Dealers who supply drain contractors and council crews keep asking us for a hand-pushed pipe camera, and I want one in our catalogue. The user pushes it up to 120 m into drains of 60 to 400 mm bore, including round a normal 90-degree bend in 100 mm pipe (100 mm centreline radius). They need a live picture they can read in sunlight, upright to within 10 degrees, and they need to save it. They also need to know where to dig: distance to half a metre at full length, plus a 512 Hz signal for ordinary locators. The head's body must be 50 mm across, because the centralizers dealers stock clamp onto that. It carries one, 0.4 kg. A pan-and-tilt head comes later and must run on the same cable, with its hand control already there.

It lives outdoors in mud and rain, -10 to 50 °C, and the head goes under 10 m of water. It runs on 12 V, about 12 W, and 4 hours away from any supply. One person unloads it from a van, so 35 kg for everything. The part that stands by the drain must pass a 450 mm gap and stay under 950 mm tall. Allow 200 N on whatever they grab to move it, 100 N from the cable pulled down into the drain, and 300 N when they drag a stuck head back. If they let go, the head mustn't run off down the hole.

We'll make 300 a year, at a middle price. Crews do their own repairs with hand tools. We're a small metalworking shop: we can pay for simple moulds for hand-sized things, not for anything the size of a suitcase, and two people do all the assembly.

# The design

**What the drain and the van ask for**

Four needs shape the layout: 120 m of cable stiff enough to push, a head that turns a 100 mm bend, a horizon that stays level, and a distance good to 0.5 m in 120 m, or 0.4 %. The cable is a bought 9.5 mm push rod with a 5 mm glass core, a coax and five wires. It weighs 12 kg, a third of the allowance, so it gets wheels. The screen must be dry and face the operator, who may kneel away from the reel. On the cart's handle it would take mud and knocks, so it goes into a hard case on a 3.5 m link cable.

**Storing a rod that wants to be straight**

A compact reel with its inner turns at 150 mm radius would strain the glass by 2.5/150 = 1.7 % for as long as it is stored. Winding on the outside of a drum also lets the rod spring off. I wind it inside an open cage, where it presses outward on the spokes. Five layers run from 338 to 306 mm radius, so the wound glass is strained by 2.5/306 = 0.8 % at most. The clamped tail, on a 268 mm arc, takes 0.9 %. The 63 turns hold 128 m: 120 m for the drain, and 8 m from the reel to the pipe.

The cage is six bent 8 mm stainless rods and one rolled ring, welded to a turned hub. It runs in two sealed 20 x 32 x 7 bearings. The near one locates it; the far one floats 1.5 mm each way, because a weldment will not hold a tight length.

**Letting go of the cable**

Head, neck and end fitting, about 1.4 kg, with a 0.4 kg centralizer pull 18 N at 0.34 m, or 6 N m. The wound rod adds an estimated 1.4 N m. A slit brass collar therefore grips a 26 mm drum on the hub. Disc springs give 1350 N, and the jaws multiply it by 33/14.5 = 2.3. With a wet friction of 0.11 that holds 2 x 3100 N x 0.11 x 13 mm = 9 N m. A clamp lever sets anything from free running to locked.

**A cart that stands still**

With wheels on the ground, the cart would creep when the cable is pulled. It stands on four rubber feet instead, and the 192 mm wheels touch only when it is tipped back about 20 degrees. The frame is two loops of 19 x 1.2 mm stainless tube, joined by cross tubes and the axle. A laser-cut 3 mm plate on each loop carries the reel. Bending, laser cutting and welding need no special tooling at 300 a year.

At 200 N on the handle, each leg sees 100 N x 398 mm = 40 N m at its upper bolt. With the hole taken off, the tube has a modulus of about 265 mm³, so the stress is 150 MPa against about 205 for annealed 304. Welded sleeves keep the bolts from crushing the tube.

**Counting metres**

Counting reel turns is simple, but a turn pays out 2.13 m from the outer layer and 1.92 m from the inner one, and the layers never lie perfectly. I measure on the cable: a rubber-banded wheel with a 39.8 mm rolling diameter turns eight times a metre. A sprung arm presses it on with about 10 N, and a soft idler backs the cable. Four magnets pass Hall switches, one magnet every 31 mm. The counter's bed, cover and box are milled aluminium, anodised; the guides are brass with an 11 mm bore.

A 100 N downward pull at the front guide twists the 41 x 4 mm steel bracket with 10.5 N m, about 50 MPa in shear, and bends it with 5 N m, about 46 MPa.

**Getting round the bend**

Head, rear boss and collar are 164 mm long and rigid. Lying against the bend's inner wall, their far corner is at √(100² + 82²) = 129 mm from the bend's centre, and the outer wall is at 150. The cable's end fitting, 157 mm long with its collar but only 31 mm across, passes too. Behind the head is a close-wound spring, 25 mm across, of 3.5 mm wire. It bends 90 degrees over 153 mm, and its shut coils carry the push.

In tension it would stretch about 1 mm for every 3 N, so a 1.5 mm steel rope inside takes the pull. The signal lead winds loosely round the rope and has about 10 mm to give. At the cable end, a steel ferrule is bonded over 20 mm of bare glass: 300 N over π x 5 x 20 mm is 1 MPa.

**Keeping the picture upright**

Turning the picture electronically leaves only the part that stays in frame at every angle: 36 % of a 4:3 image. A motor needs a sensor, a drive and more wires. I hang the camera on a small ball bearing with a brass weight below the axis. Its 59 g at 8.5 mm, less the holes and the spacers opposite, gives 4.5 mN m. Six gilded bronze brushes carry supply, return and video. At 0.03 N each and a friction of 0.25 they resist with 0.54 mN m, which is 7 degrees of error.

Shell, bezel and rear cap are turned aluminium, anodised, and O-rings seal the rear cap and both windows. Sapphire protects the lens and clear polycarbonate covers the LEDs, 1 W in all. Everything wired is one cartridge held by three screws. The shell slides over it and the rear cap turns round its stalk, so no lead is twisted.

**The case and the hand control**

A moulded case of this size is beyond our tooling, so we buy one. Laser-cut foam holds battery, keyboard and control box; a vacuum-formed panel frames the 9 inch monitor. A friction hinge holds the sunshade with 0.3 N m against its own 0.09. Control box and pendant are hand-sized ABS mouldings. With the fixed head, the pendant's joystick works the recorder's digital zoom; its data line already reaches the neck for the later head.

**One signal path**

Video runs through brushes, neck, push cable, a lead taped along one spoke, and a slip ring at the hub's end to the junction box on the near plate. The link cable goes on to the control box, which holds recorder, charger and lamp supply. The camera has its own return, which meets the others only on the power board.

**Building and repairing it**

Frame and cage are welded first. The cage then drops between the plates with its far housing pushed back. Feet, wheels and handle follow, then the cable is wound in, and counter and junction box go on. Neck and head are bench assemblies joined by M22 threads, each locked by a set screw, so a crew can change a head in the yard. The measuring arm lifts out once the counter's bed, its side cover and one shoulder screw are off. The lid panel is held by stretch-release tape.

**Check against the brief**

- **Reach:** met for length; the 63 wound turns pay out 128 m, which leaves 8 m between reel and pipe. With 59 turns, or 120 m in all, the head would fall short by that distance.
- **Head body, supply and saving:** met. The body is 50 mm across, the system draws 1.05 A at 12 V, or 12.6 W, and the recorder has an SD card socket.
- **Pipe bore:** the 50 mm head enters 60 mm pipe, but only straight runs and gentle bends. Lighting at 400 mm is to be tested.
- **Bend in 100 mm pipe:** met for the geometry of head and end fitting; pushing effort at full length is to be tested.
- **Level within 10 degrees:** to be tested. The brushes alone cost 7 degrees in a level pipe, and more in a steep one.
- **Distance to 0.5 m:** to be tested. It allows only 0.17 mm of error in the wheel's rolling diameter, so each counter is calibrated.
- **512 Hz signal:** to be tested. The aluminium shell damps the coil; if ordinary locators can't find it, the shell needs a less conductive metal.
- **Water at 10 m, rain and temperature:** to be tested. The battery charges only from 0 to 45 °C. The case keeps rain out only when shut. Open, it is missed: the monitor, the keyboard, the battery's pocket and the control box's sockets are unsealed, and need a hood over the whole open case.
- **Four hours:** met by calculation with everything switched on. 11.1 V x 6.8 Ah / 12.6 W = 6.0 h from a full pack. The charger stops at 12.4 V, short of full, to spare the cells, but four hours take only 4.5 Ah, two thirds of the pack. Its cells hold 3.4 Ah each, because 2.2 Ah ones would last 3.9 h at best. Charging takes 6.8 Ah / 0.67 A = 10 h, so the charger's time limit is set to 13 h. The run at -10 °C is to be tested.
- **Mass:** estimated at 31 kg against 35; to be weighed.
- **Size:** met, 398 mm from joystick to axle end and 820 mm tall.
- **200 N and 100 N:** the handle tube passes by calculation for a fore-and-aft pull at the middle of the bar, and so does the counter bracket. A pull at one corner can put up to twice the load on one leg, or 300 MPa: its share is to be worked out, and the tube's wall thickened if the stress exceeds 205. A sideways pull, the welded frame and the case's own handle are to be load tested.
- **300 N pull:** the bond is lightly stressed; the rope's end fittings are to be tested, and so is the glass core, which a hard pull draws tight against the inside of a bend. In the 100 mm pipe that is a 55 mm radius and 2.5/55 = 4.5 % strain, and such rods break at 2 to 3 %: missed there. The cable needs a thinner or stranded core, to be worked out against the pushing effort at 120 m.
- **Letting go:** with the drag locked, (9 - 7.4) N m / 0.31 N m a metre gives about 5 m of free vertical drop, without margin and on an estimated friction; missed beyond that, where the wet drag slips, and at any depth with the lever eased to free running. The front guide must get a clamp that springs shut on the cable unless a hand holds it open, and that withstands the 100 N pull; its jaws, spring and hand lever are to be worked out, and its grip on a muddy cable is to be tested. The model below has neither this clamp nor a new cable core yet; both hold up its release.
- **Sunlight:** shaded; to be tested.
- **Pan-and-tilt:** the control is there and its line reaches the neck; to be tested with that head.
- **Moulds:** hand-sized for pendant and control box; missed for the lid panel, whose forming mould is 490 x 391 mm. It must become flat cut sheet, unless the buyer allows that mould, which is still to be asked.
- **Repairs with hand tools:** met for head, neck and measuring arm, which unscrew. A broken cable's end must be soldered, bonded and potted again; a kit for that is to be worked out.
- **Price:** not costed. That, and two people's hours for 300 a year, are to be worked out before release.

design.py (build123d, millimetres) builds the pieces and their assembly, and ends with product, the parts list, where each made piece names the folder of its shop programs. Part 1 of 4:

FILE: design.py
"""Push-rod pipe inspection camera: cage reel on a cart, self-levelling head on a spring neck, monitor case."""
import math

from build123d import *


# Cart
TUBE_D, TUBE_WALL, TUBE_BEND = 19, 1.2, 45
TRACK = 112  # from the middle plane to each side frame
RUNNER_Z, FRAME_TOP, TOP_FRONT, TOP_REAR, LEG_ANGLE, SEAM_GAP = 24, 330, -62, 128, 52.5, 0.4
CROSS_D, CROSS_X, FOOT_X, VENT_X, VENT_D = 16, (-164, 220), (-186, 247), (-140, 205), 5
HANDLE_FOOT, HANDLE_KNEE, HANDLE_SLOPE, HANDLE_REACH, HANDLE_TOP = 352, 497, 39.5, 275, (48, 810.5)
SHEET, REEL_Z = 3, 390
PLATE_X, PLATE_Z, PLATE_R = (-76, 84), (-66, 51), 12
CRUSH_D = 9  # sleeves that take the bolts' clamp through the handle tube
HANDLE_BOLTS, BRACKET_BOLTS = (-17, 22), (164, 190)  # above the reel axis; up the handle's slope
HOLSTER_BOLTS, SPARE_HOLES, SPARE_D = ((-2, 41), (20, 41)), ((55, 38), (71, 38)), 9
AXLE_Z, AXLE_D, AXLE_STANDOFF, LUG_BASE, LUG_R = 124, 16, 22, 64, 13
AXLE_SHOULDER, AXLE_SEAT_D, AXLE_HALF, AXLE_THREAD, AXLE_WASHER = 132, 12, 188, 10, (10.5, 30, 2.5)
TYRE_D, TYRE_W, RIM_D, WHEEL_HUB, TREAD_BLOCKS, RIM_BOLT_R = 192, 50, 104, 40, 48, 31
PRESS, SLIP = 0.01, 0.02  # interference, and play, at a ball bearing's seats
CLEAR = {2: 2.2, 2.5: 2.7, 3: 3.4, 4: 4.5, 5: 5.5, 6: 6.6}  # clearance holes by screw size

# Reel
SPOKES, SPOKE_D, SPOKE_BEND, SPOKE_PHASE = 6, 8, 14, 3.5
SPOKE_ROOT, SPOKE_Y, SPOKE_JOGGLE, CAGE_R, CAGE_HALF, RING_R, RING_D = 14, 28, (185, 238), 347, 72, 277, 10
CABLE_D, COIL_TURNS, TURN_STEP, LAYER_STEP = 9.5, (13, 14, 13, 14, 9), 9.4, 8  # 63 turns hold 128 m
HUB_D, HUB_BODY, HUB_ENDS, LEAD_SLEEVE = 38, (-96, 79), (-120, 108), (50, 175)
HUB_BORE, LEAD_Y, LEAD_HOLE, LEAD_D, SOCKET_D, SHOULDER_D, JOURNAL_D = 12, 10, 10, 3, 8.1, 23.5, 19.5
REEL_BEARING, BEARING_FLOAT = (20, 32, 7), 1.5  # 6804 with rubber seals; the far one floats this much each way
HOUSING_D, HOUSING_L, HOUSING_BORE, HOUSING_PCD, HOUSING_TAP, ROTOR_HOLE, SINK_D = 50, 24, 22, 35, 8.5, 12, 9.2
# The disc springs press with 1350 N as drawn; the jaws multiply that by 2.3, and hold 9 N m on a wet drum.
DRAG_Y, DRAG_W, DRUM_D, DRUM_PLAY, DRAG_SLIT, DRAG_HINGE = 88, 16, 26, 0.05, 4, 3
DRAG_THREAD, DRAG_STUD, DRAG_OFFSET, DRAG_SEAT, DRAG_SPACER, DRAG_SPRING = 6, 50, 18.5, 12, (6.4, 10, 22), (6.2, 12.5, 4.4)
DRAG_PIN, DRAG_PIN_R, DRAG_PIN_DEPTH = (5, 24), 20.5, 10  # keeps the collar from turning
DRAG_ARM, DRAG_LOCKED = 30, 15  # however it is turned, the lever stays 25 from the spokes, the finger's gap of ISO 13854
# Two clamps hold the cable's tail on an arc, against its 5 N m; past the second it is straight, and its plug ends 22 inside the wound turns.
ANCHOR_R, ANCHOR_SPREAD, TAIL_BAR_R, TAIL_FREE = 268, 30, 247, 29
ANCHOR_SIZE, ANCHOR_SCREWS, CLAMP_H, CLAMP_SLOT, CLAMP_GAP = (34, 38), ((10.5, 12), (-10.5, -12)), 13, 9.6, 0.5
TAIL_SLEEVE, TAIL_GRIP, TAIL_TAPER, TAIL_ROOM, POTTING_HOLE = (20, 20), 25, (13, 15), (14, 8.5), 3

# Counter: x runs back along the cable from the front guide, z up
COUNTER_AT, COUNTER_YAW = (-30, -52, 603), 15
BED_X, BED_HALF, BED_Z = (7, 113), 19, (-16, -10)
WALL_X, WALL_T, WALL_Y, WALL_TOP = (22, 98), 10, (-12, 19), 10
GUIDE_D, GUIDE_NECK, GUIDE_THREAD, GUIDE_BORE, GUIDE_HALF = 30, 18, 16, 11, 7
THUMB_Y, THUMB_TAP, COVER_T, COVER_X = 13.5, 10, 9, (12, 108)
WHEEL_X, WHEEL_D, WHEEL_W, MAGNET_R, MAGNETS, MAGNET = 48, 39.8, 12, 14, 4, (4, 2)  # eight turns a metre
WHEEL_CORE, BAND_BORE, BAND_SQUEEZE = 36, 35, 0.2  # the wheel's rubber band
IDLER_D, IDLER_W, IDLER_SQUEEZE, PIN_D, SMALL_BEARING = 20, 7, 0.3, 5, (5, 16, 5)  # stainless 625 with rubber seals
IDLER_CORE_W, IDLER_PLAY = 8, 0.5  # the idler's inner ring bears on the slot's far cheek, which backs it as the pin is pressed in
CBOX_X, CBOX_BOTTOM, CBOX_END, CBOX_SLOT, CBOX_FLOOR, CBOX_RIB = (8, 80), -82, 8, (50, 14, -47.5), 9, -55
CBOX_WALLS, PORT_THREAD, TAP_DEPTH = (4, 6), 16, {3: 7, 4: 8}
# The sprung arm presses the wheel on the cable with 10 N, and follows it 1.5 each way.
PIVOT_X, PIVOT_SCREW, ARM_END, ARM_H, ARM_Y, ARM_T, ARM_BOSS = 19, (5, 12, 4, 6), 78, 10, (-11.2, -3.2), 4, 8  # arm
PIVOT_BUSH, PIVOT_SINK = (5.06, 7), (9.5, 4.2)  # the plastic bush runs dry or wet; the screw's head lies under the side cover
LANE_X, LANE_Y, WHEEL_ROOM = 10.5, (-11.5, -3), 43  # the arm's lane opens to the rear, and drains the slot
ARM_SPRING_X, ARM_SPRING, ARM_SPRING_FREE, ARM_SPRING_SEAT = 73.5, (5.5, 0.6, 12), 29, (5.8, 2)
CBOX_SCREWS, BED_SCREWS = ((34, -15.25), (70, -15.25)), ((108, -12), (108, 12))
CLID_T, CLID_HOOD, CLID_SCREWS = 3, (56, 44, 20), [(x, z) for x in (12, 76) for z in (-21, -77)]
SIDE_COVER_T, SIDE_COVER_TAP = 2, 4.8
KEYPAD, KEYPAD_Z, KEY_D, KEY_PITCH, KEY_ROWS = (25, 40), -47, 5, 7.5, ((13, 1), (5, 3), (-3, 1), (-11, 3))
KEYPAD_SLOT, KEYPAD_SLOT_Z, FLAT_TAIL_T = (11, 3), -62.5, 0.3  # for the keypad's flat tail, 7 wide; filled with silicone
CSOCKET_X, CBOARD, CBOARD_AT, CBOARD_HOLES = 30, (50, 48), (44, -50.5), ((-19, 0), (19, 0))
BRACKET_X, BRACKET_REACH, BRACKET_RISE, BRACKET_T, BRACKET_BEND, BRACKET_R = (55, 96), 98, 47, 4, 4, 5

# Junction box: z out from the near plate, on the reel axis
JBOX_X, JBOX_HALF, JBOX_DEPTH, JBOX_WALL, JBOX_POST, JBOX_R = (-48, 64), 33, 36, 3, 11, 5
JLID_T, JLID_SINK, JLID_CHAMFER, GASKET_T, GASKET_GAP, JBOX_FLOOR_HOLE, JBOX_SCREWS = 5, (6, 2.5), 1, 1, 0.8, 47, ((-34, -10), (-34, 10))
FLOOR_SEAL, SCREW_SEAL = (53.2, 1.6), (7.2, 1.2)  # seats of the O-rings round the slip ring and the floor's screws
JSOCKET_X, JGLAND_X, JPORT_Z, JSWITCH_Y = -14, 42, 22, -12
JBOARD, JBOARD_X, JBOARD_HOLES, SPACER_H = (33, 42), 43, ((0, -16.5), (0, 16.5)), 3

# Mouldings
SHELL_WALL, DRAFT, CORE_DRAFT, BOSS_TIP, BOSS_SEAT, PILOT_D, SPIGOT_H = 2.5, 1, 0.6, 5.6, 5.9, 2.4, 1.5
INSIDE_R, FOOT_R = SHELL_WALL / 2, 3.5  # where the control box's walls meet its floor and top, and outside its floor

# Pendant: y up from its foot, z out from its back
PENDANT_Z, PENDANT_H, GRIP_W, PENDANT_W, FLARE, SEAM_Z, SEAL_T, PENDANT_T = 449, 160, 54, 70, (84, 100), (12, 13.2), 1.5, 44
STICK_Y, STICK_HOLE, BUTTON_X, BUTTON_Y, PANEL_HOLE = 128, 28.4, 11, (27, 51, 75), 12.4
STICK_PLATE, BUTTON_PLATE, BUTTON_PLATE_Y, FASCIA_T, CHEEK_Y, CHEEK_T, PGLAND_Z = (54, 54), (44, 80), 50, 1, (69, 104), 2.5, 27
# Eight screws, 53 apart at most, squeeze the seal's bead by 0.3; two ribs across each shell carry the middle ones' pull to the walls.
PENDANT_POST, POST_D, POST_ROWS, SEAL_WEB, SEAL_BEAD = 32, 10, ((17, 10), (18, 63), (26, 105), (24.5, 149)), 1, 1
RIB_T, RIB_Z = 1.6, (11, 32.5)  # the back's ribs rise, and the front's come down, to these heights
PBOARD, PBOARD_Y, PBOARD_Z, PBOARD_HOLES, BUTTON_PINS = (44, 82), 57, 20, ((0, -18), (0, 34)), 2.5
HOLSTER_H, HOLSTER_T, HOLSTER_ROOM, HOLSTER_LIP, HOLSTER_TAB = 68, 1.5, (27.5, -0.2, 44.5), 20.5, (-14, 26, -27)
HOLSTER_FOOT, LEDGE_X, LEDGE_Z = 2.5, 12, (14, 40)

# Neck
COLLAR_EXIT, NECK_SAG, NECK_R, NECK_STRAIGHT = 334, 60, 116, 32  # ahead of the front guide
SPRING_D, SPRING_WIRE, COIL_GAP = 25, 3.5, 0.1  # wound shut, with 10 N of initial tension; the coils are drawn just apart
COLLAR_D, COLLAR_L, COLLAR_CONE = 31, 24, (27.5, 14)
EDGE_BREAK = 0.3  # on the turned edges that the hand meets
COLLAR_CUP, COLLAR_BORE, ROPE_PIN_D, ROPE_PIN_Z, GRUB_Z, SPANNER_HOLE = 16, 12, 4, 4, 11.5, (3, 3)
NECK_THREAD, NECK_SEAL, NECK_SPIGOT, NECK_GROOVE, MOUTH_DEPTH = 22, 22.5, 19, (7, 9.7), 22.5  # M22 x 1
LOCK_Z, LOCK_BORE, LOCK_GROOVE, LOCK_SCREW = 3.2, 23.5, (20.4, 3.2), 5  # a set screw in a groove keeps each coupling on
PLUG_D, PLUG_SEAT, PLUG_L, SOCKET_FLANGE, NECK_WAYS = 14, 14.1, 8, (18, 2), 7
NECK_LEAD_R, NECK_LEAD_TURNS = 3.6, 3  # the lead is wound loosely round the safety rope, so that the rope alone takes a pull
TERMINATION_L, TERMINATION_BODY, KNURL_L, TAPER_SHOULDER, TAPER_D = 133, 66, 20, (80, 85), (20, 13)
TERMINATION_END, CABLE_BORE, JACKET_SEAL, CORE_D = 78, 9.7, (14.3, 4), 5
FERRULE, FERRULE_ROOM, FERRULE_HOLES = (13.9, 24), (12, 4), (2.5, 4.7)
ROD_TAIL = 165  # straight length of the push cable behind the front guide

# Head: z along the optical axis from the rear face, -y down
HEAD_D, HEAD_L, BOSS_D, BOSS_L = 50, 118, 33, 22
HEAD_THREAD, HEAD_SEAL, CAP_FLANGE, CAP_END = 46, 46.5, 5, 19  # M46 x 1
SHELL_BORES, SHELL_STEP, BEZEL_Z, NOSE_Z, BEZEL_HOLES = (44.5, 41), 97, 101, 110, (2, 2, 21.8)
CAP_ROOM, CAP_BORE = (39, 5.5), 18.2
WINDOW_FLANGE, WINDOW_D, WINDOW_ROOM, WINDOW_TOP = (44.4, 3), 38.8, 34, 116
SAPPHIRE, SAPPHIRE_Z, SAPPHIRE_GROOVE, LENS_HOLE = (18, 3), 111.5, (20.4, 2), 15.5
# All that is wired is one cartridge, screwed together on the bench: the shell slides over it, and the rear cap turns round its stalk.
STACK_D, STACK_R, STACK_ANGLES, STACK_SCREW, STACK_TAP, ROTOR_ROOM = 44.4, 20.2, (20, 160, 270), 30, 4.5, 36.4
LEAD_ANGLE, LEAD_NOTCH, LEAD_SLOT, LAMP_LEAD_R = 90, (6, 19.2), 10.5, 20.8  # the lamp lead's way, outside the rotor's room
HOLDER_CEILING, HOLDER_SEAT, TUNNEL, LED_BOARD, LED_SCREW_R, LED_PADS = 92, 101, (15.5, 17.5), (33, 18), 12.8, 120
BULKHEAD_Z, BULKHEAD_WEB, BULKHEAD_TOP, LEVEL_BEARING = 44, 51, 57.5, (15, 24, 5)  # 6802 with shields and light oil
RETAINER_T, RETAINER_BORE, CARRIER_COLLAR = 1, 22, 17.5
CARRIER_D, CARRIER_DISC, CARRIER_BORE, TRACK_Z, TRACK_SCREW_R, TRACK_TAP = 35, (59.5, 63), 6, 48, 5.25, 4.5
WEIGHT_L, WEIGHT_FLATS, CAMERA_PITCH = 20, (2, 17), 18
STANDOFF_D, WEIGHT_RELIEF = 4.5, 3  # the camera's board bears only round its four holes, and its back has this much room
# Two oiled brushes press on each ring with 0.03 N; friction is an eighth of the weight's 4.5 mN m.
TRACK_RADII, TRACK_RING = (9.5, 12, 14.5), (1.6, 0.3)
BRUSH_D, BRUSH_FOOT, BRUSH_SPAN, BRUSH_BEND, BRUSH_PRELOAD = 0.2, (2, 0.9), 8, 0.8, 7  # free, the crest stands 0.7 past the ring's face
STALK_D, STALK_Z, STALK_BORE, FORMER_Z, FORMER_CORE, FORMER_CHEEK, FORMER_ROOM = 17.8, 3.8, 10, 8, 21, 30, 35
# In the aluminium shell the sonde's coil has 14 mH and 21 ohm, and sends out 0.04 A m2 at 512 Hz.
FERRITE, COIL_Z, COIL_D, COIL_LEADS = (9.5, 17.5, 25), (10, 32), 29, ((-15.3, 1.3), (-15.3, -1.3))

# Boards, and where the plugs stand on them
BOARD_T, BUTTON_PIN_HOLE = 1.6, 1.2
COUNTER_PLUGS, PENDANT_PLUGS = {"socket": (3, -17), "keypad": (-13, -17)}, {"cord": (-12, 35), "joystick": (12, 35)}
JUNCTION_PLUGS = {"slip ring": (-11, 2), "counter": (-11, -12), "pendant": (11, -11), "link": (3, 3), "switch": (-9, 15)}
POWER_PLUGS = {"monitor": (-20, 18), "recorder": (-5, 18), "link": (14, 18), "selector": (-12.5, -18), "dimmer": (-22, -18), "battery": (-2, -18), "jack": (20, -18)}

# Case: its own frame, front towards -y
CASE_AT, CASE_YAW = (-462, 406, 0), 12.7
CASE_W, CASE_D, CASE_H, RIM_Z, RIM_T, CASE_R, CASE_RECESS = 511, 412, 200, 136, 8, 34, (180, 14)
CASE_WALL, CASE_ROOM, CASE_FLOOR, HINGE_Y, LID_OPEN = (10, 14), 17, 13, 220, 113
SIDE_RIBS, FRONT_RIBS, BASE_KNUCKLES, LID_KNUCKLES = (105, 140), (122, 170), (105, 160, 215), (132.5, 187.5)
LATCH_X, LATCH_PIVOT, GRIP_PIVOT, VALVE_Z = 146, (-197, 158), (-196, 102), 108
FOAM_T, FOAM_LAYERS, FOAM_GRIP = 23, 5, 1
WELL_AT, WELL_SIZES = (62, 74), ((250, 160, 79), (296, 196, 97), (326, 208, 8))
PLUG_POCKET, LINK_TURNS = (62, 16, 17.5), 5  # parks the free plug of the 3.5 m link cable
PORT_CHANNEL, FINGER_NOTCH, SLACK_SLOT, SLACK_POCKET = (0, 100), (24, 20), (14, 178), 56  # room for plugs, fingers and leads
WEDGE_LAYERS, WEDGE_TOE, WEDGE_TOP = 3, 72, 100  # props the control box, and is stowed in the well
KEYBOARD_AT, KEYBOARD, BATTERY_AT, BATTERY = (52, -102), (224, 100, 16), (0, -102), (72, 57, 38)

# Lid panel: y up from the hinge edge, z towards the viewer
PANEL_Z, PANEL_T, PANEL_INSET, MONITOR, MONITOR_Y, MONITOR_Z, SCREEN = -3, 2.3, 10.5, (226, 164, 28), 208, 1.5, (198, 112)
MONITOR_RIM, WING_X, WING_Y, WING_DEPTH, PANEL_LEAD, GROMMET_D = (250, 188, 3.5), (130, 234), (120, 166, 292, 310), 10, (-168, 28), 10
MOUNT, MOUNT_POSTS, VESA = (262, 100, 2), (122, 35), 75  # VESA 75
MOUNT_POST_D, MOUNT_PILOT, LID_WALL = 20, (2.8, 14), 7  # four posts are bonded into the lid, which stays unpierced
SHADE_AXIS, SHADE, SHADE_Y, FLAP = (308, 3), (246, 138, 3), 312.5, (22, 1.5)

# Control box: y back from the front top edge, z out of the face
CONTROL_AT, CONTROL_TILT, CONTROL, CONTROL_SPLIT, CONTROL_R = (-177, -40, 131), 30, (90, 150, 80), -14, 5
DIMMER_AT, SELECTOR_AT, VIDEO_AT, LINK_AT = (-22, 24), (-22, 128), (2, 118), (22, 128)
FLUTES, FLUTE_PITCH, FLUTE_FIRST, FLUTE_L, FLUTE_D, FLUTE_DEPTH = 8, 5, 12.5, 7, 3, 0.7  # at both ends of the cover's long sides
KEY_TAIL, KEY_TAIL_SLOT = (0, 66), (18, 3)  # for the keypad's flat tail, 12 wide
INDICATORS, INDICATOR_D = ((-33, 40), (33, 40), (4, 14)), 3
CONTROL_POST, CONTROL_SCREWS = 12.5, [(x, y) for x in (-38, 38) for y in (7, 143)]
RECORDER_AT, RECORDER, RECORDER_HOLES = (11.5, 98, -44), (60, 76), [(x, y) for x in (-25, 12) for y in (-33, 33)]
PORT_Z, JACK_Y, AUDIO_Y, USB_Y, SD_Y, LEAD_PORT = -39, 48, (67, 78), 94, 119, (-20, -45)
POWER_BOARD, POWER_AT, POWER_HOLES = (76, 46), (0, 37, -69), [(x, y) for x in (-31, 31) for y in (-17, 17)]

# Sizes that follow from the above
PLATE_Y = TRACK + TUBE_D / 2
LEG_RUN = (FRAME_TOP - RUNNER_Z) / math.tan(math.radians(LEG_ANGLE))
AXLE_X = TOP_REAR + (FRAME_TOP - AXLE_Z) / math.tan(math.radians(LEG_ANGLE)) + AXLE_STANDOFF / math.sin(math.radians(LEG_ANGLE))
SEAT_DEPTH = REEL_BEARING[2] + 2 * BEARING_FLOAT
BEARING_Y = (PLATE_Y - HOUSING_L + 2 * BEARING_FLOAT, PLATE_Y - HOUSING_L + BEARING_FLOAT)  # the near and the far bearing's inboard faces
HOLDER_Z, SOCKET_Z, FERRULE_Z = BULKHEAD_TOP + RETAINER_T, MOUTH_DEPTH - BOSS_L, TERMINATION_BODY - FERRULE[1]
STACK_SCREWS = [Rot(0, 0, angle) * Pos(STACK_R, 0, 0) for angle in STACK_ANGLES]
LED_TURN = Rot(0, 0, LEAD_ANGLE - LED_PADS)
COIL_R = CAGE_R - SPOKE_D / 2 - CABLE_D / 2
TAB_Y = CAGE_HALF - SPOKE_D / 2 - SHEET
CLAMP_WRAP = math.degrees(ANCHOR_SIZE[1] / 2 / ANCHOR_R)  # from a clamp's middle to its end
TAIL_BAR_GAP = math.degrees(math.asin(SPOKE_D / (2 * TAIL_BAR_R - SPOKE_D)))  # from a spoke's middle to the bar's end
PENDANT_SCREWS = [(s * x, y) for s in (-1, 1) for x, y in POST_ROWS]
MOUNT_POST_L = CASE_H - LID_WALL - RIM_Z + MONITOR_Z - MONITOR[2] - MOUNT[2]
WHEEL_Z, IDLER_Z = -(CABLE_D + WHEEL_D) / 2, (CABLE_D + IDLER_D) / 2 - IDLER_SQUEEZE
ARM_SPRING_Z = (CBOX_SLOT[2] - ARM_SPRING_SEAT[1], WHEEL_Z - ARM_H / 2 + ARM_SPRING_SEAT[1])
JLID_SCREWS = [(x, y) for x in (JBOX_X[0] + JBOX_POST / 2, JBOX_X[1] - JBOX_POST / 2) for y in (JBOX_POST / 2 - JBOX_HALF, JBOX_HALF - JBOX_POST / 2)]
BUTTONS = [(x, y) for y in BUTTON_Y[::-1] for x in (-BUTTON_X, BUTTON_X)]
CAMERA_SCREWS = [(x * CAMERA_PITCH / 2, y * CAMERA_PITCH / 2) for y in (-1, 1) for x in (-1, 1)]
BRUSH_PLACES = [Rot(0, 0, 30 + 60 * k) * Pos(r, -BRUSH_SPAN, 0) for k, r in enumerate(2 * TRACK_RADII)]
BASE = (Align.CENTER, Align.CENTER, Align.MIN)
X, Y, Z = Vector(1, 0, 0), Vector(0, 1, 0), Vector(0, 0, 1)


def polar(r, degrees):
    return r * math.cos(math.radians(degrees)), r * math.sin(math.radians(degrees))


def mid(pair):
    return (pair[0] + pair[1]) / 2


def span(pair):
    return pair[1] - pair[0]


def facing(origin, way, x_dir=None):
    """A place whose z axis points along way."""
    return Location(Plane(origin=origin, z_dir=way, x_dir=x_dir))


def outline(points, plane=Plane.XY):
    """A closed sketch; a third value rounds that corner (+) or chamfers it (-)."""
    with BuildSketch(plane, mode=Mode.PRIVATE) as sketch:
        Polygon(*[p[:2] for p in points], align=None)
        for x, y, size in [p for p in points if len(p) > 2]:
            corner = sketch.vertices().sort_by_distance((x, y, 0))[0]
            fillet(corner, size) if size > 0 else chamfer(corner, -size)
    return sketch.sketch


def half_section(points):
    """The half section of a round piece, from (diameter, z, corner) points."""
    return outline([(p[0] / 2, *p[1:]) for p in points], Plane.XZ)


def rounded(xs, ys, radius, plane=Plane.XY):
    return outline([(x, y, radius) for x, y in ((xs[0], ys[0]), (xs[1], ys[0]), (xs[1], ys[1]), (xs[0], ys[1]))], plane)


def about(centre, size):
    return centre - size / 2, centre + size / 2


def block(xs, ys, zs, mode=Mode.ADD):
    with Locations((mid(xs), mid(ys), mid(zs))):
        Box(abs(span(xs)), abs(span(ys)), abs(span(zs)), mode=mode)


def post(origin, way, d, length, mode=Mode.ADD):
    with Locations(facing(origin, way)):
        Cylinder(d / 2, length, align=BASE, mode=mode)


def drill(origin, way, d, depth):
    post(origin, way, d, depth, Mode.SUBTRACT)


def cone(origin, way, d, length):
    """A moulded post or well, d across at its root."""
    return facing(origin, way) * Solid.make_cone(d / 2, d / 2 - length * math.tan(math.radians(CORE_DRAFT)), length)


def boss(root, way, length):
    """A moulded boss for a tapping screw, cored to its root."""
    add(cone(root, way, BOSS_TIP + 2 * length * math.tan(math.radians(CORE_DRAFT)), length))
    add(cone(Vector(root) + way * length, -way, PILOT_D, length), mode=Mode.SUBTRACT)


def on_wall(at, out, parting):
    """The place on a drafted wall that would lie at this point, facing out, if the wall stood upright."""
    lean = math.tan(math.radians(DRAFT)) * (at[2] - parting)
    return facing(Vector(at) - out * abs(lean), out + Z * math.copysign(math.tan(math.radians(DRAFT)), lean), out.cross(Z))


def bent_path(points, radius):
    with BuildLine(mode=Mode.PRIVATE) as path:
        FilletPolyline(*points, radius=radius)
    return path.wire()


def stock_section(path, d, wall=None):
    """The round or tubular section at the start of a path."""
    with BuildSketch(Plane(path @ 0, z_dir=path % 0), mode=Mode.PRIVATE) as sketch:
        Circle(d / 2)
        if wall:
            Circle(d / 2 - wall, mode=Mode.SUBTRACT)
    return sketch.sketch


def turned(points):
    """A plain round part from its half section."""
    with BuildPart(mode=Mode.PRIVATE) as part:
        revolve(half_section(points), Axis.Z)
    return part.part


def sleeve(bore, outside, length):
    return turned([(bore, 0), (outside, 0), (outside, length), (bore, length)])


def flat_piece(sketch, thickness, holes=()):
    """A sheet or board with (x, y, d) holes."""
    with BuildPart() as part:
        extrude(sketch, thickness, dir=Z)
        for x, y, d in holes:
            drill((x, y, 0), Z, d, thickness)
    return part.part


def disc(d):
    with BuildSketch(mode=Mode.PRIVATE) as sketch:
        Circle(d / 2)
    return sketch.sketch


def on_slope(distance):
    """A point of the handle's slope, as (x, z)."""
    x, z = polar(distance, HANDLE_SLOPE)
    return TOP_FRONT + x, HANDLE_KNEE + z


# ---------------------------------------------------------------- standard parts

def screw(d, length, head_d, head_h, dome=0.0, socket=0.0):
    with BuildPart() as part:
        revolve(half_section([(0, -length), (d, -length, -0.12 * d), (d, 0), (head_d, 0), (head_d, head_h, dome or -0.1 * d), (0, head_h)]), Axis.Z)
        with BuildSketch(Plane.XY.offset(head_h)):
            if socket:
                RegularPolygon(socket / 2, 6, major_radius=False)
            else:
                Rectangle(0.5 * head_d, 0.12 * head_d)
                Rectangle(0.12 * head_d, 0.5 * head_d)
        extrude(amount=-0.55 * head_h, mode=Mode.SUBTRACT)
    return part.part


def make_cap_screw(d, length):
    head, key = {2: (3.8, 1.5), 2.5: (4.5, 2), 3: (5.5, 2.5), 4: (7, 3), 5: (8.5, 4)}[d]
    return screw(d, length, head, d, socket=key)


def make_pan_screw(d, length):
    head, high = {2: (4, 1.6), 2.9: (5.5, 2.4), 3: (5.6, 2.4), 3.5: (6.6, 2.9), 5: (9.5, 3.7)}[d]
    return screw(d, length, head, high, dome=0.55 * high)


def make_button_screw(d, length):
    with BuildPart() as part:
        revolve(half_section([(0, -length), (d, -length, -0.12 * d), (d, 0), (1.9 * d, 0), (1.9 * d, 0.1 * d), (1.5 * d, 0.4 * d, 0.5 * d), (0.76 * d, 0.55 * d), (0, 0.55 * d)]), Axis.Z)
        extrude(hexagon(0.6 * d, Plane.XY.offset(0.55 * d)), -0.4 * d, mode=Mode.SUBTRACT)
    return part.part


def make_shoulder_screw(d, length, thread, threaded):
    with BuildPart() as part:
        revolve(half_section([(0, -length - threaded), (thread, -length - threaded, -0.4), (thread, -length), (d - 0.04, -length), (d - 0.04, 0), (9, 0), (9, 3, -0.4), (0, 3)]), Axis.Z)
        extrude(hexagon(2.5, Plane.XY.offset(3)), -2.2, mode=Mode.SUBTRACT)
    return part.part


def make_sunk_screw(d, length, head=8.96):
    with BuildPart() as part:
        revolve(half_section([(0, -length), (d, -length, -0.1 * d), (d, (d - head) / 2), (head, 0), (0, 0)]), Axis.Z)
        extrude(hexagon(2.5), -1.8, mode=Mode.SUBTRACT)
    return part.part


def hexagon(flats, plane=Plane.XY):
    with BuildSketch(plane, mode=Mode.PRIVATE) as sketch:
        RegularPolygon(flats / 2, 6, major_radius=False)
    return sketch.sketch


def make_bolt(d, length):
    flats, high = {5: (8, 3.5), 6: (10, 4)}[d]
    with BuildPart() as part:
        extrude(hexagon(flats), high)
        post((0, 0, 0), -Z, d, length)
    return part.part


def make_nut(d, flats, high, collar=0.0):
    with BuildPart() as part:
        extrude(hexagon(flats), high)
        if collar:
            post((0, 0, high), Z, 0.93 * flats, collar)
        drill((0, 0, 0), Z, d, high + collar)
    return part.part


def make_lock_nut(d):
    return make_nut(d, *{4: (7, 3.2, 1.8), 5: (8, 4.7, 1.5), 6: (10, 5.2, 1.8), 10: (16, 8.4, 3)}[d])


def make_set_screw(length):
    with BuildPart() as part:
        revolve(half_section([(0, -length), (3, -length, -0.35), (3, 0), (0, 0)]), Axis.Z)
        extrude(hexagon(1.5), -1.2, mode=Mode.SUBTRACT)
    return part.part


def make_dowel(d, length):
    return turned([(0, 0), (d, 0, -0.1 * d), (d, length, -0.1 * d), (0, length)])


def make_inner_ring(bore, outside, width):
    return sleeve(bore, bore + 0.32 * (outside - bore), width)


def make_outer_ring(bore, outside, width):
    seam = bore + 0.32 * (outside - bore) + 0.1
    return turned([(seam, 0.3), (outside - 0.3 * (outside - bore), 0.3), (outside - 0.3 * (outside - bore), 0), (outside, 0, -0.3), (outside, width, -0.3),
                   (outside - 0.3 * (outside - bore), width), (outside - 0.3 * (outside - bore), width - 0.3), (seam, width - 0.3)])


def make_o_ring(bore, cord):
    with BuildPart() as part:
        Torus((bore + cord) / 2, cord / 2)
    return part.part


def make_socket():
    """Circular 16 mm panel socket, M16 x 1 on both sides of its flange."""
    return turned([(0, -11), (11, -11), (11, -8), (16, -8), (16, 0), (19, 0), (19, 3), (16, 3), (16, 14), (12, 14), (12, 8), (0, 8)])


def make_plug():
    return turned([(0, 8.2), (11.8, 8.2), (11.8, 14), (16, 14), (16, 8), (18.5, 8), (18.5, 18), (16, 18), (16, 32), (9, 37), (7, 46), (0, 46)])


def make_angled_plug():
    with BuildPart() as part:
        revolve(half_section([(0, 8.2), (11.8, 8.2), (11.8, 14), (16, 14), (16, 8), (18.5, 8), (18.5, 16), (15, 16), (15, 29, 4), (0, 29)]), Axis.Z)
        post((0, 0, 22), X, 11, 22)
        post((0, 0, 22), X, 8, 34)
    return part.part


def make_dust_cap():
    return turned([(0, 14.3), (16, 14.3), (16, 3), (19, 3, -0.5), (19, 17, 1.5), (0, 17)])


def make_gland():
    """M12 x 1 gland with a bend guard."""
    with BuildPart() as part:
        revolve(half_section([(4.1, -8), (12, -8), (12, 0), (13, 0), (13, 13, 2), (8, 13), (8, 28), (4.1, 28)]), Axis.Z)
        extrude(hexagon(15), 3)
        drill((0, 0, 0), Z, 4.1, 3)
    return part.part


def make_grommet(hole, grip):
    """Squeezed by an eighth in its hole, it closes on the lead."""
    return turned([(LEAD_D, -grip), (hole + 1.2, -grip), (hole + 1.2, 0), (hole + 3, 0), (hole + 3, 3, 1), (LEAD_D, 3)])


def make_cord_grommet(hole, grip):
    """Its barb snaps behind the wall, and its bore grips a 4 mm lead."""
    return turned([(4, -grip - 2), (hole - 1, -grip - 2), (hole + 1.6, -grip), (hole + 0.3, -grip), (hole + 0.3, 0), (hole + 3, 0), (hole + 3, 3, 1), (4, 3)])


# ---------------------------------------------------------------- cart

def side_frame_points():
    seam = mid((TOP_FRONT, TOP_REAR))
    return [(seam + SEAM_GAP / 2, 0, FRAME_TOP), (TOP_REAR, 0, FRAME_TOP), (TOP_REAR + LEG_RUN, 0, RUNNER_Z),
            (TOP_FRONT - LEG_RUN, 0, RUNNER_Z), (TOP_FRONT, 0, FRAME_TOP), (seam - SEAM_GAP / 2, 0, FRAME_TOP)]


def make_side_frame():
    path = bent_path(side_frame_points(), TUBE_BEND)
    with BuildPart() as part:
        sweep(stock_section(path, TUBE_D, TUBE_WALL), path)
        for x in FOOT_X:
            drill((x, 0, RUNNER_Z - TUBE_D), Z, CLEAR[5], 2 * TUBE_D)
        for x in VENT_X:  # vent the tube while it is welded
            drill((x, 0, RUNNER_Z), Z, VENT_D, TUBE_D)
    return part.part


def handle_points():
    side = [(TOP_FRONT, HANDLE_FOOT), (TOP_FRONT, HANDLE_KNEE), on_slope(HANDLE_REACH), HANDLE_TOP]
    return [(x, -TRACK, z) for x, z in side] + [(x, TRACK, z) for x, z in side[::-1]]


def handle_holes():
    return [(TOP_FRONT, y, REEL_Z + z) for y in (-TRACK, TRACK) for z in HANDLE_BOLTS] + [(x, -TRACK, z) for x, z in map(on_slope, BRACKET_BOLTS)]


def make_handle_loop():
    path = bent_path(handle_points(), TUBE_BEND)
    with BuildPart() as part:
        sweep(stock_section(path, TUBE_D, TUBE_WALL), path)
        for x, y, z in handle_holes():
            drill((x, y - TUBE_D, z), Y, CRUSH_D + 0.1, 2 * TUBE_D)
    return part.part


def make_crush_sleeve():
    return sleeve(CLEAR[6], CRUSH_D, TUBE_D)


def make_cross_tube():
    with BuildPart() as part:
        post((-TRACK, 0, 0), X, CROSS_D, 2 * TRACK)
        drill((-TRACK, 0, 0), X, CROSS_D - 2 * TUBE_WALL, 2 * TRACK)
        for x in (-TRACK, TRACK):  # coped to the runners
            drill((x, 0, -TUBE_D), Z, TUBE_D, 2 * TUBE_D)
    return part.part


def housing_screws(first):
    return [polar(HOUSING_PCD / 2, first + 120 * k) for k in range(3)]


def junction_screws():
    return [*JBOX_SCREWS, *((JBOARD_X + x, y) for x, y in JBOARD_HOLES)]


def make_near_plate():
    holes = [(TOP_FRONT, z, CLEAR[6]) for z in HANDLE_BOLTS] + [(*p, CLEAR[5]) for p in HOLSTER_BOLTS] + [(*p, CLEAR[4]) for p in housing_screws(90)]
    holes += [(*p, SPARE_D) for p in SPARE_HOLES] + [(*p, 3) for p in junction_screws()] + [(0, 0, ROTOR_HOLE)]
    with BuildPart() as part:
        add(flat_piece(rounded(PLATE_X, PLATE_Z, PLATE_R), SHEET, holes))
        with Locations(*[(x, y, SHEET) for x, y in housing_screws(-90)]):  # the housing's screws lie under the slip ring's flange
            CounterSinkHole(CLEAR[4] / 2, SINK_D / 2, counter_sink_angle=90)
    return part.part


def make_far_plate():
    holes = [(TOP_FRONT, z, CLEAR[6]) for z in HANDLE_BOLTS] + [(*p, CLEAR[4]) for p in housing_screws(-90)]
    return flat_piece(rounded(PLATE_X, PLATE_Z, PLATE_R), SHEET, holes)


def make_axle_lug():
    foot = TUBE_D / 2 - AXLE_STANDOFF
    shape = outline([(-LUG_BASE / 2, foot), (LUG_BASE / 2, foot), (LUG_BASE / 2, foot + 4, 2), (LUG_R, LUG_R, 10), (-LUG_R, LUG_R, 10), (-LUG_BASE / 2, foot + 4, 2)])
    return flat_piece(shape, SHEET, [(0, 0, AXLE_D + 0.2)])


def make_axle():
    seat_end = AXLE_SHOULDER + WHEEL_HUB - 0.5
    end = [(AXLE_D, AXLE_SHOULDER, -0.5), (AXLE_SEAT_D - 0.02, AXLE_SHOULDER), (AXLE_SEAT_D - 0.02, seat_end, -0.5), (AXLE_THREAD, seat_end), (AXLE_THREAD, AXLE_HALF, -1), (0, AXLE_HALF)]
    return turned([(p[0], -p[1], *p[2:]) for p in end[::-1]] + end)


def make_foot():
    high = RUNNER_Z - TUBE_D / 2
    return turned([(10.5, 0), (19, 0, 2.5), (24, high), (5.2, high), (5.2, 7), (10.5, 7)])


def make_tyre():
    half = TYRE_W / 2
    with BuildPart() as part:
        side = [(RIM_D, 17), (RIM_D + 12, 20), (RIM_D + 14, 22), (RIM_D + 34, half, 20), (TYRE_D - 26, half - 1), (TYRE_D - 23, half - 2.5), (TYRE_D - 2, half - 6, 9),
                (TYRE_D, 7), (TYRE_D - 5, 6.5), (TYRE_D - 5, 4.5), (TYRE_D, 4)]
        revolve(half_section(side + [(p[0], -p[1], *p[2:]) for p in side[::-1]]), Axis.Z)
        with PolarLocations(TYRE_D / 2, TREAD_BLOCKS):
            with Locations((0, 0, 19), (0, 0, -19)):
                Box(12, 3.5, 20, mode=Mode.SUBTRACT)
    return part.part


def make_rim():
    half = WHEEL_HUB / 2
    with BuildPart() as part:
        side = [(RIM_D, 17), (RIM_D + 6, 18.5), (RIM_D + 5, 21), (RIM_D - 6, 19, 2), (RIM_D - 16, 3, 4), (40, 3, 3), (34, half - 1, 1), (27.2, half - 1), (27.2, half - 4), (17.1, half - 4)]
        revolve(half_section(side + [(p[0], -p[1], *p[2:]) for p in side[::-1]]), Axis.Z)
        for k in range(4):
            drill((*polar(RIM_BOLT_R, 90 * k), -3), Z, 6, 6)
    return part.part


def make_wheel_bearings():
    half = WHEEL_HUB / 2
    side = [(AXLE_SEAT_D + 0.6, half), (17, half), (17, half - 1), (27, half - 1), (27, half - 3.9), (17, half - 3.9)]
    return turned([(AXLE_SEAT_D, half - 0.3), *side, *[(d, -z) for d, z in side[::-1]], (AXLE_SEAT_D, 0.3 - half)])


# ---------------------------------------------------------------- reel

def spoke_points():
    return [(SPOKE_ROOT, SPOKE_Y, 0), (SPOKE_JOGGLE[0], SPOKE_Y, 0), (SPOKE_JOGGLE[1], CAGE_HALF, 0), (CAGE_R, CAGE_HALF, 0),
            (CAGE_R, -CAGE_HALF, 0), (RING_R + RING_D / 2, -CAGE_HALF, 0)]


def make_spoke():
    path = bent_path(spoke_points(), SPOKE_BEND)
    with BuildPart() as part:
        sweep(stock_section(path, SPOKE_D), path)
    return part.part


def make_cage_ring():
    with BuildPart() as part:
        Torus(RING_R, RING_D / 2)
    return part.part


def make_hub():
    bore, _, width = REEL_BEARING
    drum = DRUM_D - DRUM_PLAY

    def journal(body, seat, end):
        return [(HUB_D, body, -1), (drum, body), (drum, seat - 1.5, -0.5), (SHOULDER_D, seat - 1.5), (SHOULDER_D, seat), (bore + PRESS, seat), (bore + PRESS, seat + width),
                (JOURNAL_D, seat + width + 1), (JOURNAL_D, end, -0.5)]

    with BuildPart() as part:
        near = [(p[0], -p[1], *p[2:]) for p in journal(-HUB_BODY[0], BEARING_Y[0], -HUB_ENDS[0])[::-1]]
        revolve(half_section([(0, HUB_ENDS[0]), *near, *journal(HUB_BODY[1], BEARING_Y[1], HUB_ENDS[1]), (0, HUB_ENDS[1])]), Axis.Z)
        drill((0, 0, HUB_ENDS[0]), Z, HUB_BORE, LEAD_Y + HUB_BORE / 2 - HUB_ENDS[0])
        for k in range(SPOKES):
            way = (*polar(1, 360 / SPOKES * k), 0)
            drill((*polar(SPOKE_ROOT, 360 / SPOKES * k), SPOKE_Y), way, SOCKET_D, HUB_D / 2)
        drill((0, 0, LEAD_Y), -X, LEAD_HOLE, HUB_D)
    return part.part


def make_bearing_housing():
    outside, floor = REEL_BEARING[1], HOUSING_L - SEAT_DEPTH
    with BuildPart() as part:
        revolve(half_section([(HOUSING_BORE, 0), (HOUSING_D, 0, -0.5), (HOUSING_D, HOUSING_L, -1), (outside + SLIP, HOUSING_L, -0.5), (outside + SLIP, floor), (outside - 3, floor),
                              (outside - 3, floor - 1), (HOUSING_BORE, floor - 1)]), Axis.Z)
        for x, y in housing_screws(-90) + housing_screws(90):
            drill((x, y, 0), Z, 4, HOUSING_TAP)
        drill((-DRAG_PIN_R, 0, HOUSING_L), -Z, DRAG_PIN[0], DRAG_PIN_DEPTH + 1.5)  # used on the far side only
    return part.part


def make_drag_collar():
    """Two jaws round the hub's drum: the lever draws their slit shut, and they hinge on the web beside the pin's slot."""
    half, slot = DRAG_W / 2, DRAG_PIN[0] + 0.2
    with BuildPart() as part:
        revolve(half_section([(DRUM_D, -half, -0.5), (HOUSING_D, -half, -0.5), (HOUSING_D, half, -0.5), (DRUM_D, half, -0.5)]), Axis.Z)
        block((0, HOUSING_D), about(0, DRAG_SLIT), (-half, half), Mode.SUBTRACT)
        extrude(rounded((-HOUSING_D, -DRUM_D / 2 - DRAG_HINGE), about(0, slot), DRAG_PIN[0] / 2), half, both=True, mode=Mode.SUBTRACT)
        drill((DRAG_OFFSET, DRAG_SEAT, 0), Y, DRAG_SPACER[1] + 0.5, HOUSING_D / 2)
        drill((DRAG_OFFSET, 0, 0), Y, CLEAR[DRAG_THREAD], DRAG_SEAT)
        drill((DRAG_OFFSET, 0, 0), -Y, DRAG_THREAD, HOUSING_D / 2)
    return part.part


def make_drag_lever():
    with BuildPart() as part:
        revolve(half_section([(0, -DRAG_STUD), (DRAG_THREAD, -DRAG_STUD, -0.5), (DRAG_THREAD, 0), (11, 0), (13, 8), (13, 22, 2), (0, 22)]), Axis.Z)
        extrude(outline([(0, 10), (DRAG_ARM, 23, 2), (DRAG_ARM, 29, 2), (0, 20)], Plane.XZ), 3.5, both=True)
    return part.part


def make_lead_sleeve():
    """Binds the slip ring's lead to its spoke: z along the spoke, x towards the lead."""
    with BuildPart() as part:
        for wall, mode in ((0.6, Mode.ADD), (0.02, Mode.SUBTRACT)):
            with BuildSketch():
                with BuildLine():
                    CenterArc((0, 0), SPOKE_D / 2 + wall, 60, 240)
                    lead = CenterArc(((SPOKE_D + LEAD_D) / 2, 0), LEAD_D / 2 + wall, -60, 120)
                    for end, angle in ((0, -60), (1, 60)):
                        Line(lead @ end, polar(SPOKE_D / 2 + wall, angle))
                make_face()
            extrude(amount=span(LEAD_SLEEVE), mode=mode)
    return part.part


def make_slip_ring():
    with BuildPart() as part:
        revolve(half_section([(7.9, 0), (44.5, 0), (44.5, 2.5), (22, 2.5), (22, 22), (0, 22), (0, 18.1), (14.1, 18.1), (14.1, 2.9), (7.9, 2.9)]), Axis.Z)
        for x, y in housing_screws(90):
            drill((x, y, 0), Z, CLEAR[5], 2.5)
    return part.part


def make_slip_ring_rotor():
    return turned([(0, -12), (7.8, -12, -0.5), (7.8, 3), (14, 3), (14, 18), (0, 18)])


def make_cable_coil():
    """The wound push cable, in the reel's frame: z across the cage."""
    turns = [(COIL_R - LAYER_STEP * k, (n - (count - 1) / 2) * TURN_STEP) for k, count in enumerate(COIL_TURNS) for n in range(count)]
    with BuildPart() as part:
        with BuildSketch(Plane.XZ):
            with Locations(*turns):
                RegularPolygon(CABLE_D / 2, 12, major_radius=False, rotation=15)
            with Locations((COIL_R - 1.5 * LAYER_STEP, 0)):
                Rectangle(3 * LAYER_STEP, (COIL_TURNS[0] - 1) * TURN_STEP + 1)
            with Locations((COIL_R - 3.5 * LAYER_STEP, 0)):
                Rectangle(LAYER_STEP, (COIL_TURNS[-1] - 1) * TURN_STEP + 1)
        revolve(axis=Axis.Z)
    return part.part


def make_cable_tail():
    """About the reel's axis, x along the anchor's spoke. It ends lying against the last full layer."""
    lying = COIL_R - 3 * LAYER_STEP - CABLE_D - 0.3
    with BuildPart() as part:
        with BuildLine() as path:
            held = CenterArc((0, 0), ANCHOR_R, -ANCHOR_SPREAD - CLAMP_WRAP, ANCHOR_SPREAD + 2 * CLAMP_WRAP)
            Line(held @ 0 - (held % 0) * TAIL_FREE, held @ 0)
            rise = Line(held @ 1, held @ 1 + (held % 1) * (lying - ANCHOR_R))
            JernArc(rise @ 1, rise % 1, ANCHOR_R, 90)
        sweep(stock_section(path.wire(), CABLE_D), path.wire())
    return part.part


def make_tail_sleeve():
    """Bonded on the jacket, from the cable's end at z = 0 back. It is screwed onto the wired GX16 panel socket, and potted through the cross hole."""
    (outside, end), (tip, taper), (room, long) = TAIL_SLEEVE, TAIL_TAPER, TAIL_ROOM
    inside = [(CABLE_BORE, -TAIL_GRIP, -0.5), (CABLE_BORE, 0), (room, 0), (room, long), (PORT_THREAD + 0.5, long), (PORT_THREAD + 0.5, long + 2.5), (PORT_THREAD, long + 2.5), (PORT_THREAD, end)]
    with BuildPart() as part:
        revolve(half_section([(tip, -TAIL_GRIP), (outside, taper - TAIL_GRIP), (outside, end, -0.4), *inside[::-1]]), Axis.Z)
        drill((0, 0, long / 2), X, POTTING_HOLE, outside)
    return part.part


def make_tail_bar():
    """From the anchor's spoke to the one before; it carries the second clamp."""
    with BuildPart() as part:
        with BuildSketch(Plane.XZ):
            with Locations((TAIL_BAR_R, 0)):
                Circle(SPOKE_D / 2)
        revolve(axis=Axis.Z, revolution_arc=360 / SPOKES - 2 * TAIL_BAR_GAP)
    return part.part


def make_anchor_tab():
    shape = rounded((TAIL_BAR_R - ANCHOR_R - SHEET, ANCHOR_SIZE[0] / 2), about(0, ANCHOR_SIZE[1]), 4)
    return flat_piece(shape, SHEET, [(*p, CLEAR[4]) for p in ANCHOR_SCREWS])


def clamp_slot():
    """It follows the cable's arc, and runs out past both ends of the clamp."""
    with BuildSketch(mode=Mode.PRIVATE) as sketch:
        with Locations((-ANCHOR_R, 0)):
            Circle(ANCHOR_R + CLAMP_SLOT / 2)
            Circle(ANCHOR_R - CLAMP_SLOT / 2, mode=Mode.SUBTRACT)
        Rectangle(ANCHOR_SIZE[0], 2 * ANCHOR_SIZE[1], mode=Mode.INTERSECT)
    return sketch.sketch


def make_anchor_clamp():
    with BuildPart() as part:
        extrude(rounded(about(0, ANCHOR_SIZE[0]), about(0, ANCHOR_SIZE[1]), 4), CLAMP_H, dir=Z)
        extrude(clamp_slot(), CABLE_D - CLAMP_GAP, dir=Z, mode=Mode.SUBTRACT)
        for x, y in ANCHOR_SCREWS:
            drill((x, y, 0), Z, CLEAR[4], CLAMP_H)
    return part.part


def make_cable_tie():
    with BuildPart() as part:
        with BuildSketch():
            SlotCenterToCenter(5, TUBE_D + 2.4)
            SlotCenterToCenter(5, TUBE_D, mode=Mode.SUBTRACT)
        extrude(amount=4)
        block((-3, 3), (TUBE_D / 2 + 1, TUBE_D / 2 + 5), (0, 4))
    return part.part

# ---------------------------------------------------------------- counter

def make_counter_bed():
    with BuildPart() as part:
        extrude(rounded(BED_X, about(0, 2 * BED_HALF), 2, Plane.XY.offset(BED_Z[0])), span(BED_Z), dir=Z)
        for x in WALL_X:
            block(about(x, WALL_T), WALL_Y, (BED_Z[1], WALL_TOP))
            drill((x - WALL_T / 2, 0, 0), X, GUIDE_THREAD, WALL_T)
            drill((x, THUMB_Y, WALL_TOP), -Z, 4, THUMB_TAP)
        extrude(rounded(about(WHEEL_X, 40), about(0, CBOX_SLOT[1]), 3.5, Plane.XY.offset(BED_Z[0])), span(BED_Z), dir=Z, mode=Mode.SUBTRACT)
        for (x, y), d in [(p, CLEAR[4]) for p in CBOX_SCREWS] + [(p, 4) for p in BED_SCREWS]:
            drill((x, y, BED_Z[0]), Z, d, span(BED_Z))
    return part.part


def make_cable_guide():
    shoulder = WALL_X[0] - WALL_T / 2
    return turned([(GUIDE_BORE, -GUIDE_HALF, 3), (GUIDE_D, -GUIDE_HALF, 5), (GUIDE_D, GUIDE_HALF - 0.5, 3), (GUIDE_NECK, GUIDE_HALF - 0.5), (GUIDE_NECK, shoulder),
                   (GUIDE_THREAD - 1.4, shoulder), (GUIDE_THREAD - 1.4, shoulder + 2), (GUIDE_THREAD, shoulder + 2), (GUIDE_THREAD, shoulder + WALL_T, -0.7), (GUIDE_BORE, shoulder + WALL_T, -0.5)])


def make_counter_cover():
    with BuildPart() as part:
        extrude(rounded(COVER_X, WALL_Y, 5, Plane.XY.offset(WALL_TOP)), COVER_T, dir=Z)
        extrude(rounded(about(WHEEL_X, IDLER_D + 6), (-IDLER_CORE_W / 2 - IDLER_PLAY, IDLER_CORE_W / 2), 3.5, Plane.XY.offset(WALL_TOP)), COVER_T, dir=Z, mode=Mode.SUBTRACT)
        for x in WALL_X:
            drill((x, THUMB_Y, WALL_TOP), Z, CLEAR[4], COVER_T)
        drill((WHEEL_X, WALL_Y[0], IDLER_Z), Y, PIN_D, span(WALL_Y))
    return part.part


def make_thumb_screw():
    with BuildPart() as part:
        revolve(half_section([(0, -16), (4, -16, -0.4), (4, 0), (9, 0), (9, 7), (16, 7), (16, 17, 2), (0, 17)]), Axis.Z)
        for k in range(10):
            drill((*polar(8.6, 36 * k), 7), Z, 2.6, 10)
    return part.part


def make_idler_tyre():
    return turned([(8.6, -IDLER_W / 2), (IDLER_D, -IDLER_W / 2, -0.5), (IDLER_D, IDLER_W / 2, -0.5), (8.6, IDLER_W / 2), (8.6, 1.1), (11.1, 1.1), (11.1, -1.1), (8.6, -1.1)])


def make_idler_core():
    half = IDLER_CORE_W / 2
    return turned([(PIN_D, -half), (8.5, -half), (8.5, -1), (11, -1), (11, 1), (8.5, 1), (8.5, half), (PIN_D, half)])


def make_measuring_wheel():
    half, (_, outside, width) = WHEEL_W / 2, SMALL_BEARING
    floor = ARM_Y[1] + width
    with BuildPart() as part:
        revolve(half_section([(outside - PRESS, -half, -0.5), (WHEEL_CORE, -half, -0.5), (WHEEL_CORE, half, -0.5), (outside - 3, half), (outside - 3, floor), (outside - PRESS, floor)]), Axis.Z)
        for k in range(MAGNETS):
            drill((*polar(MAGNET_R, 360 / MAGNETS * k), half), -Z, MAGNET[0] + 0.1, MAGNET[1])
    return part.part


def make_wheel_arm():
    """About its pivot: x towards the wheel, y down."""
    wheel, (back, front), (seat, deep) = WHEEL_X - PIVOT_X, ARM_Y, ARM_SPRING_SEAT
    with BuildPart() as part:
        extrude(rounded((-ARM_H / 2, ARM_END - PIVOT_X), about(0, ARM_H), 2, Plane.XY.offset(back)), span(ARM_Y), dir=Z)
        block(about(wheel, WHEEL_ROOM), about(0, ARM_H), (back + ARM_T, front), Mode.SUBTRACT)
        post((wheel, 0, back), Z, ARM_BOSS, span(ARM_Y))
        drill((0, 0, back), Z, PIVOT_BUSH[1], span(ARM_Y))
        drill((wheel, 0, back), Z, SMALL_BEARING[0], span(ARM_Y))
        drill((ARM_SPRING_X - PIVOT_X, ARM_H / 2, mid(ARM_Y)), -Y, seat, deep)
    return part.part


def make_arm_spring():
    outside, wire, _ = ARM_SPRING
    return sleeve(outside - 2 * wire, outside, span(ARM_SPRING_Z))


def wheel_slot(z=0.0):
    length, width, _ = CBOX_SLOT
    return rounded(about(WHEEL_X, length), (LANE_Y[0], width / 2), 4.5, Plane.XY.offset(z))


def keypad_slot():
    with BuildSketch(Plane.YZ.offset(CBOX_X[0]), mode=Mode.PRIVATE) as sketch:
        with Locations((0, KEYPAD_SLOT_Z)):
            SlotOverall(*KEYPAD_SLOT)
    return sketch.sketch


def make_counter_box():
    floor, (bottom, wall), (pivot, _, thread, threaded) = CBOX_SLOT[2], CBOX_WALLS, PIVOT_SCREW
    room, side = (CBOX_X[0] + CBOX_END, CBOX_X[1] - CBOX_END), Plane.XZ.offset(-BED_HALF)
    with BuildPart() as part:
        extrude(rounded(CBOX_X, (CBOX_BOTTOM, BED_Z[0]), 3, side), 2 * BED_HALF, dir=-Y)
        extrude(rounded(room, (CBOX_BOTTOM + bottom, BED_Z[0] - wall), 5.5, side), BED_HALF - CBOX_FLOOR, dir=-Y, mode=Mode.SUBTRACT)
        extrude(rounded(room, (CBOX_BOTTOM + bottom, CBOX_RIB), 5.5, side), 2 * BED_HALF - wall, dir=-Y, mode=Mode.SUBTRACT)
        extrude(wheel_slot(floor), BED_Z[0] - floor, dir=Z, mode=Mode.SUBTRACT)
        extrude(rounded((LANE_X, CBOX_X[1] + 10), LANE_Y, 4, Plane.XY.offset(floor)), BED_Z[0] - floor, dir=Z, mode=Mode.SUBTRACT)
        drill((PIVOT_X, -BED_HALF, WHEEL_Z), Y, pivot, BED_HALF + mid(LANE_Y))
        drill((PIVOT_X, -BED_HALF, WHEEL_Z), Y, *PIVOT_SINK)
        drill((PIVOT_X, LANE_Y[1], WHEEL_Z), Y, thread, threaded + 1.2)
        drill((ARM_SPRING_X, mid(ARM_Y), floor), -Z, *ARM_SPRING_SEAT)
        drill((CSOCKET_X, 0, CBOX_BOTTOM), Z, PORT_THREAD, bottom)
        extrude(keypad_slot(), CBOX_END, dir=X, mode=Mode.SUBTRACT)
        for x, y in CBOX_SCREWS:
            drill((x, y, BED_Z[0]), -Z, 4, TAP_DEPTH[4])
        for x, z in CLID_SCREWS:
            drill((x, BED_HALF, z), -Y, 3, TAP_DEPTH[3])
            drill((x, -BED_HALF, z), Y, 3, SIDE_COVER_TAP)
        for x, _ in CBOARD_HOLES:
            drill((CBOARD_AT[0] + x, CBOX_FLOOR, CBOARD_AT[1]), -Y, 3, TAP_DEPTH[3])
    return part.part


def counter_side(thickness):
    return flat_piece(rounded(CBOX_X, (CBOX_BOTTOM, BED_Z[0]), 3), thickness, [(*p, CLEAR[3]) for p in CLID_SCREWS])


def make_side_cover():
    return counter_side(SIDE_COVER_T)


def make_counter_gasket():
    bottom, wall = CBOX_WALLS
    with BuildPart() as part:
        add(counter_side(GASKET_T))
        extrude(rounded((CBOX_X[0] + CBOX_END, CBOX_X[1] - CBOX_END), (CBOX_BOTTOM + bottom, BED_Z[0] - wall), 5.5), GASKET_T, dir=Z, mode=Mode.SUBTRACT)
    return part.part


def make_counter_lid():
    length, high, deep = CLID_HOOD
    side, hood_z = Plane.XZ.offset(-BED_HALF), (BED_Z[0] - high - 2, BED_Z[0] - 2)
    with BuildPart() as part:
        extrude(rounded(CBOX_X, (CBOX_BOTTOM, BED_Z[0]), 3, side), CLID_T, dir=Y)
        extrude(rounded(about(mid(CBOX_X), length), hood_z, 4, side), CLID_T + deep, dir=Y)
        extrude(rounded(about(mid(CBOX_X), length - 6), about(mid(hood_z), high - 6), 5.5, side), deep, dir=Y, mode=Mode.SUBTRACT)
        for x, z in CLID_SCREWS:
            drill((x, BED_HALF, z), Y, CLEAR[3], CLID_T)
    return part.part


def make_counter_keypad():
    with BuildPart() as part:
        extrude(rounded(about(0, KEYPAD[0]), about(0, KEYPAD[1]), 2), 0.8, dir=Z)
        for y, keys in KEY_ROWS:
            with Locations((0, y, 0.8)), GridLocations(KEY_PITCH, 0, keys, 1):
                Cylinder(KEY_D / 2, 0.6, align=BASE)
    return part.part


def make_counter_board():
    return flat_piece(rounded(about(0, CBOARD[0]), about(0, CBOARD[1]), 4), BOARD_T, [(*p, 3.2) for p in CBOARD_HOLES])


def bracket_holes():
    """The bracket's holes for the bed, as (x, y), and for the handle, as (x, z), from the foot of its upright leg."""
    foot = Vector(0, TUBE_D / 2 - TRACK, COUNTER_AT[2] + BED_Z[0] - BRACKET_T)
    bed = [(COUNTER * Pos(x, y, 0)).position - foot for x, y in BED_SCREWS]
    return [(p.X, p.Y) for p in bed], [(x, z - foot.Z) for x, z in map(on_slope, BRACKET_BOLTS)], foot


def make_counter_bracket():
    bed, handle, _ = bracket_holes()
    with BuildPart() as part:
        section = [(0, 0, BRACKET_BEND + BRACKET_T), (BRACKET_REACH, 0), (BRACKET_REACH, BRACKET_T), (BRACKET_T, BRACKET_T, BRACKET_BEND), (BRACKET_T, BRACKET_RISE), (0, BRACKET_RISE)]
        extrude(outline(section, Plane.YZ.offset(BRACKET_X[0])), span(BRACKET_X), dir=X)
        fillet(part.edges().filter_by(Axis.Z).group_by(Axis.Y)[-1] + part.edges().filter_by(Axis.Y).group_by(Axis.Z)[-1], BRACKET_R)
        for x, y in bed:
            drill((x, y, 0), Z, CLEAR[4], BRACKET_T)
        for x, z in handle:
            drill((x, 0, z), Y, CLEAR[6], BRACKET_T)
    return part.part
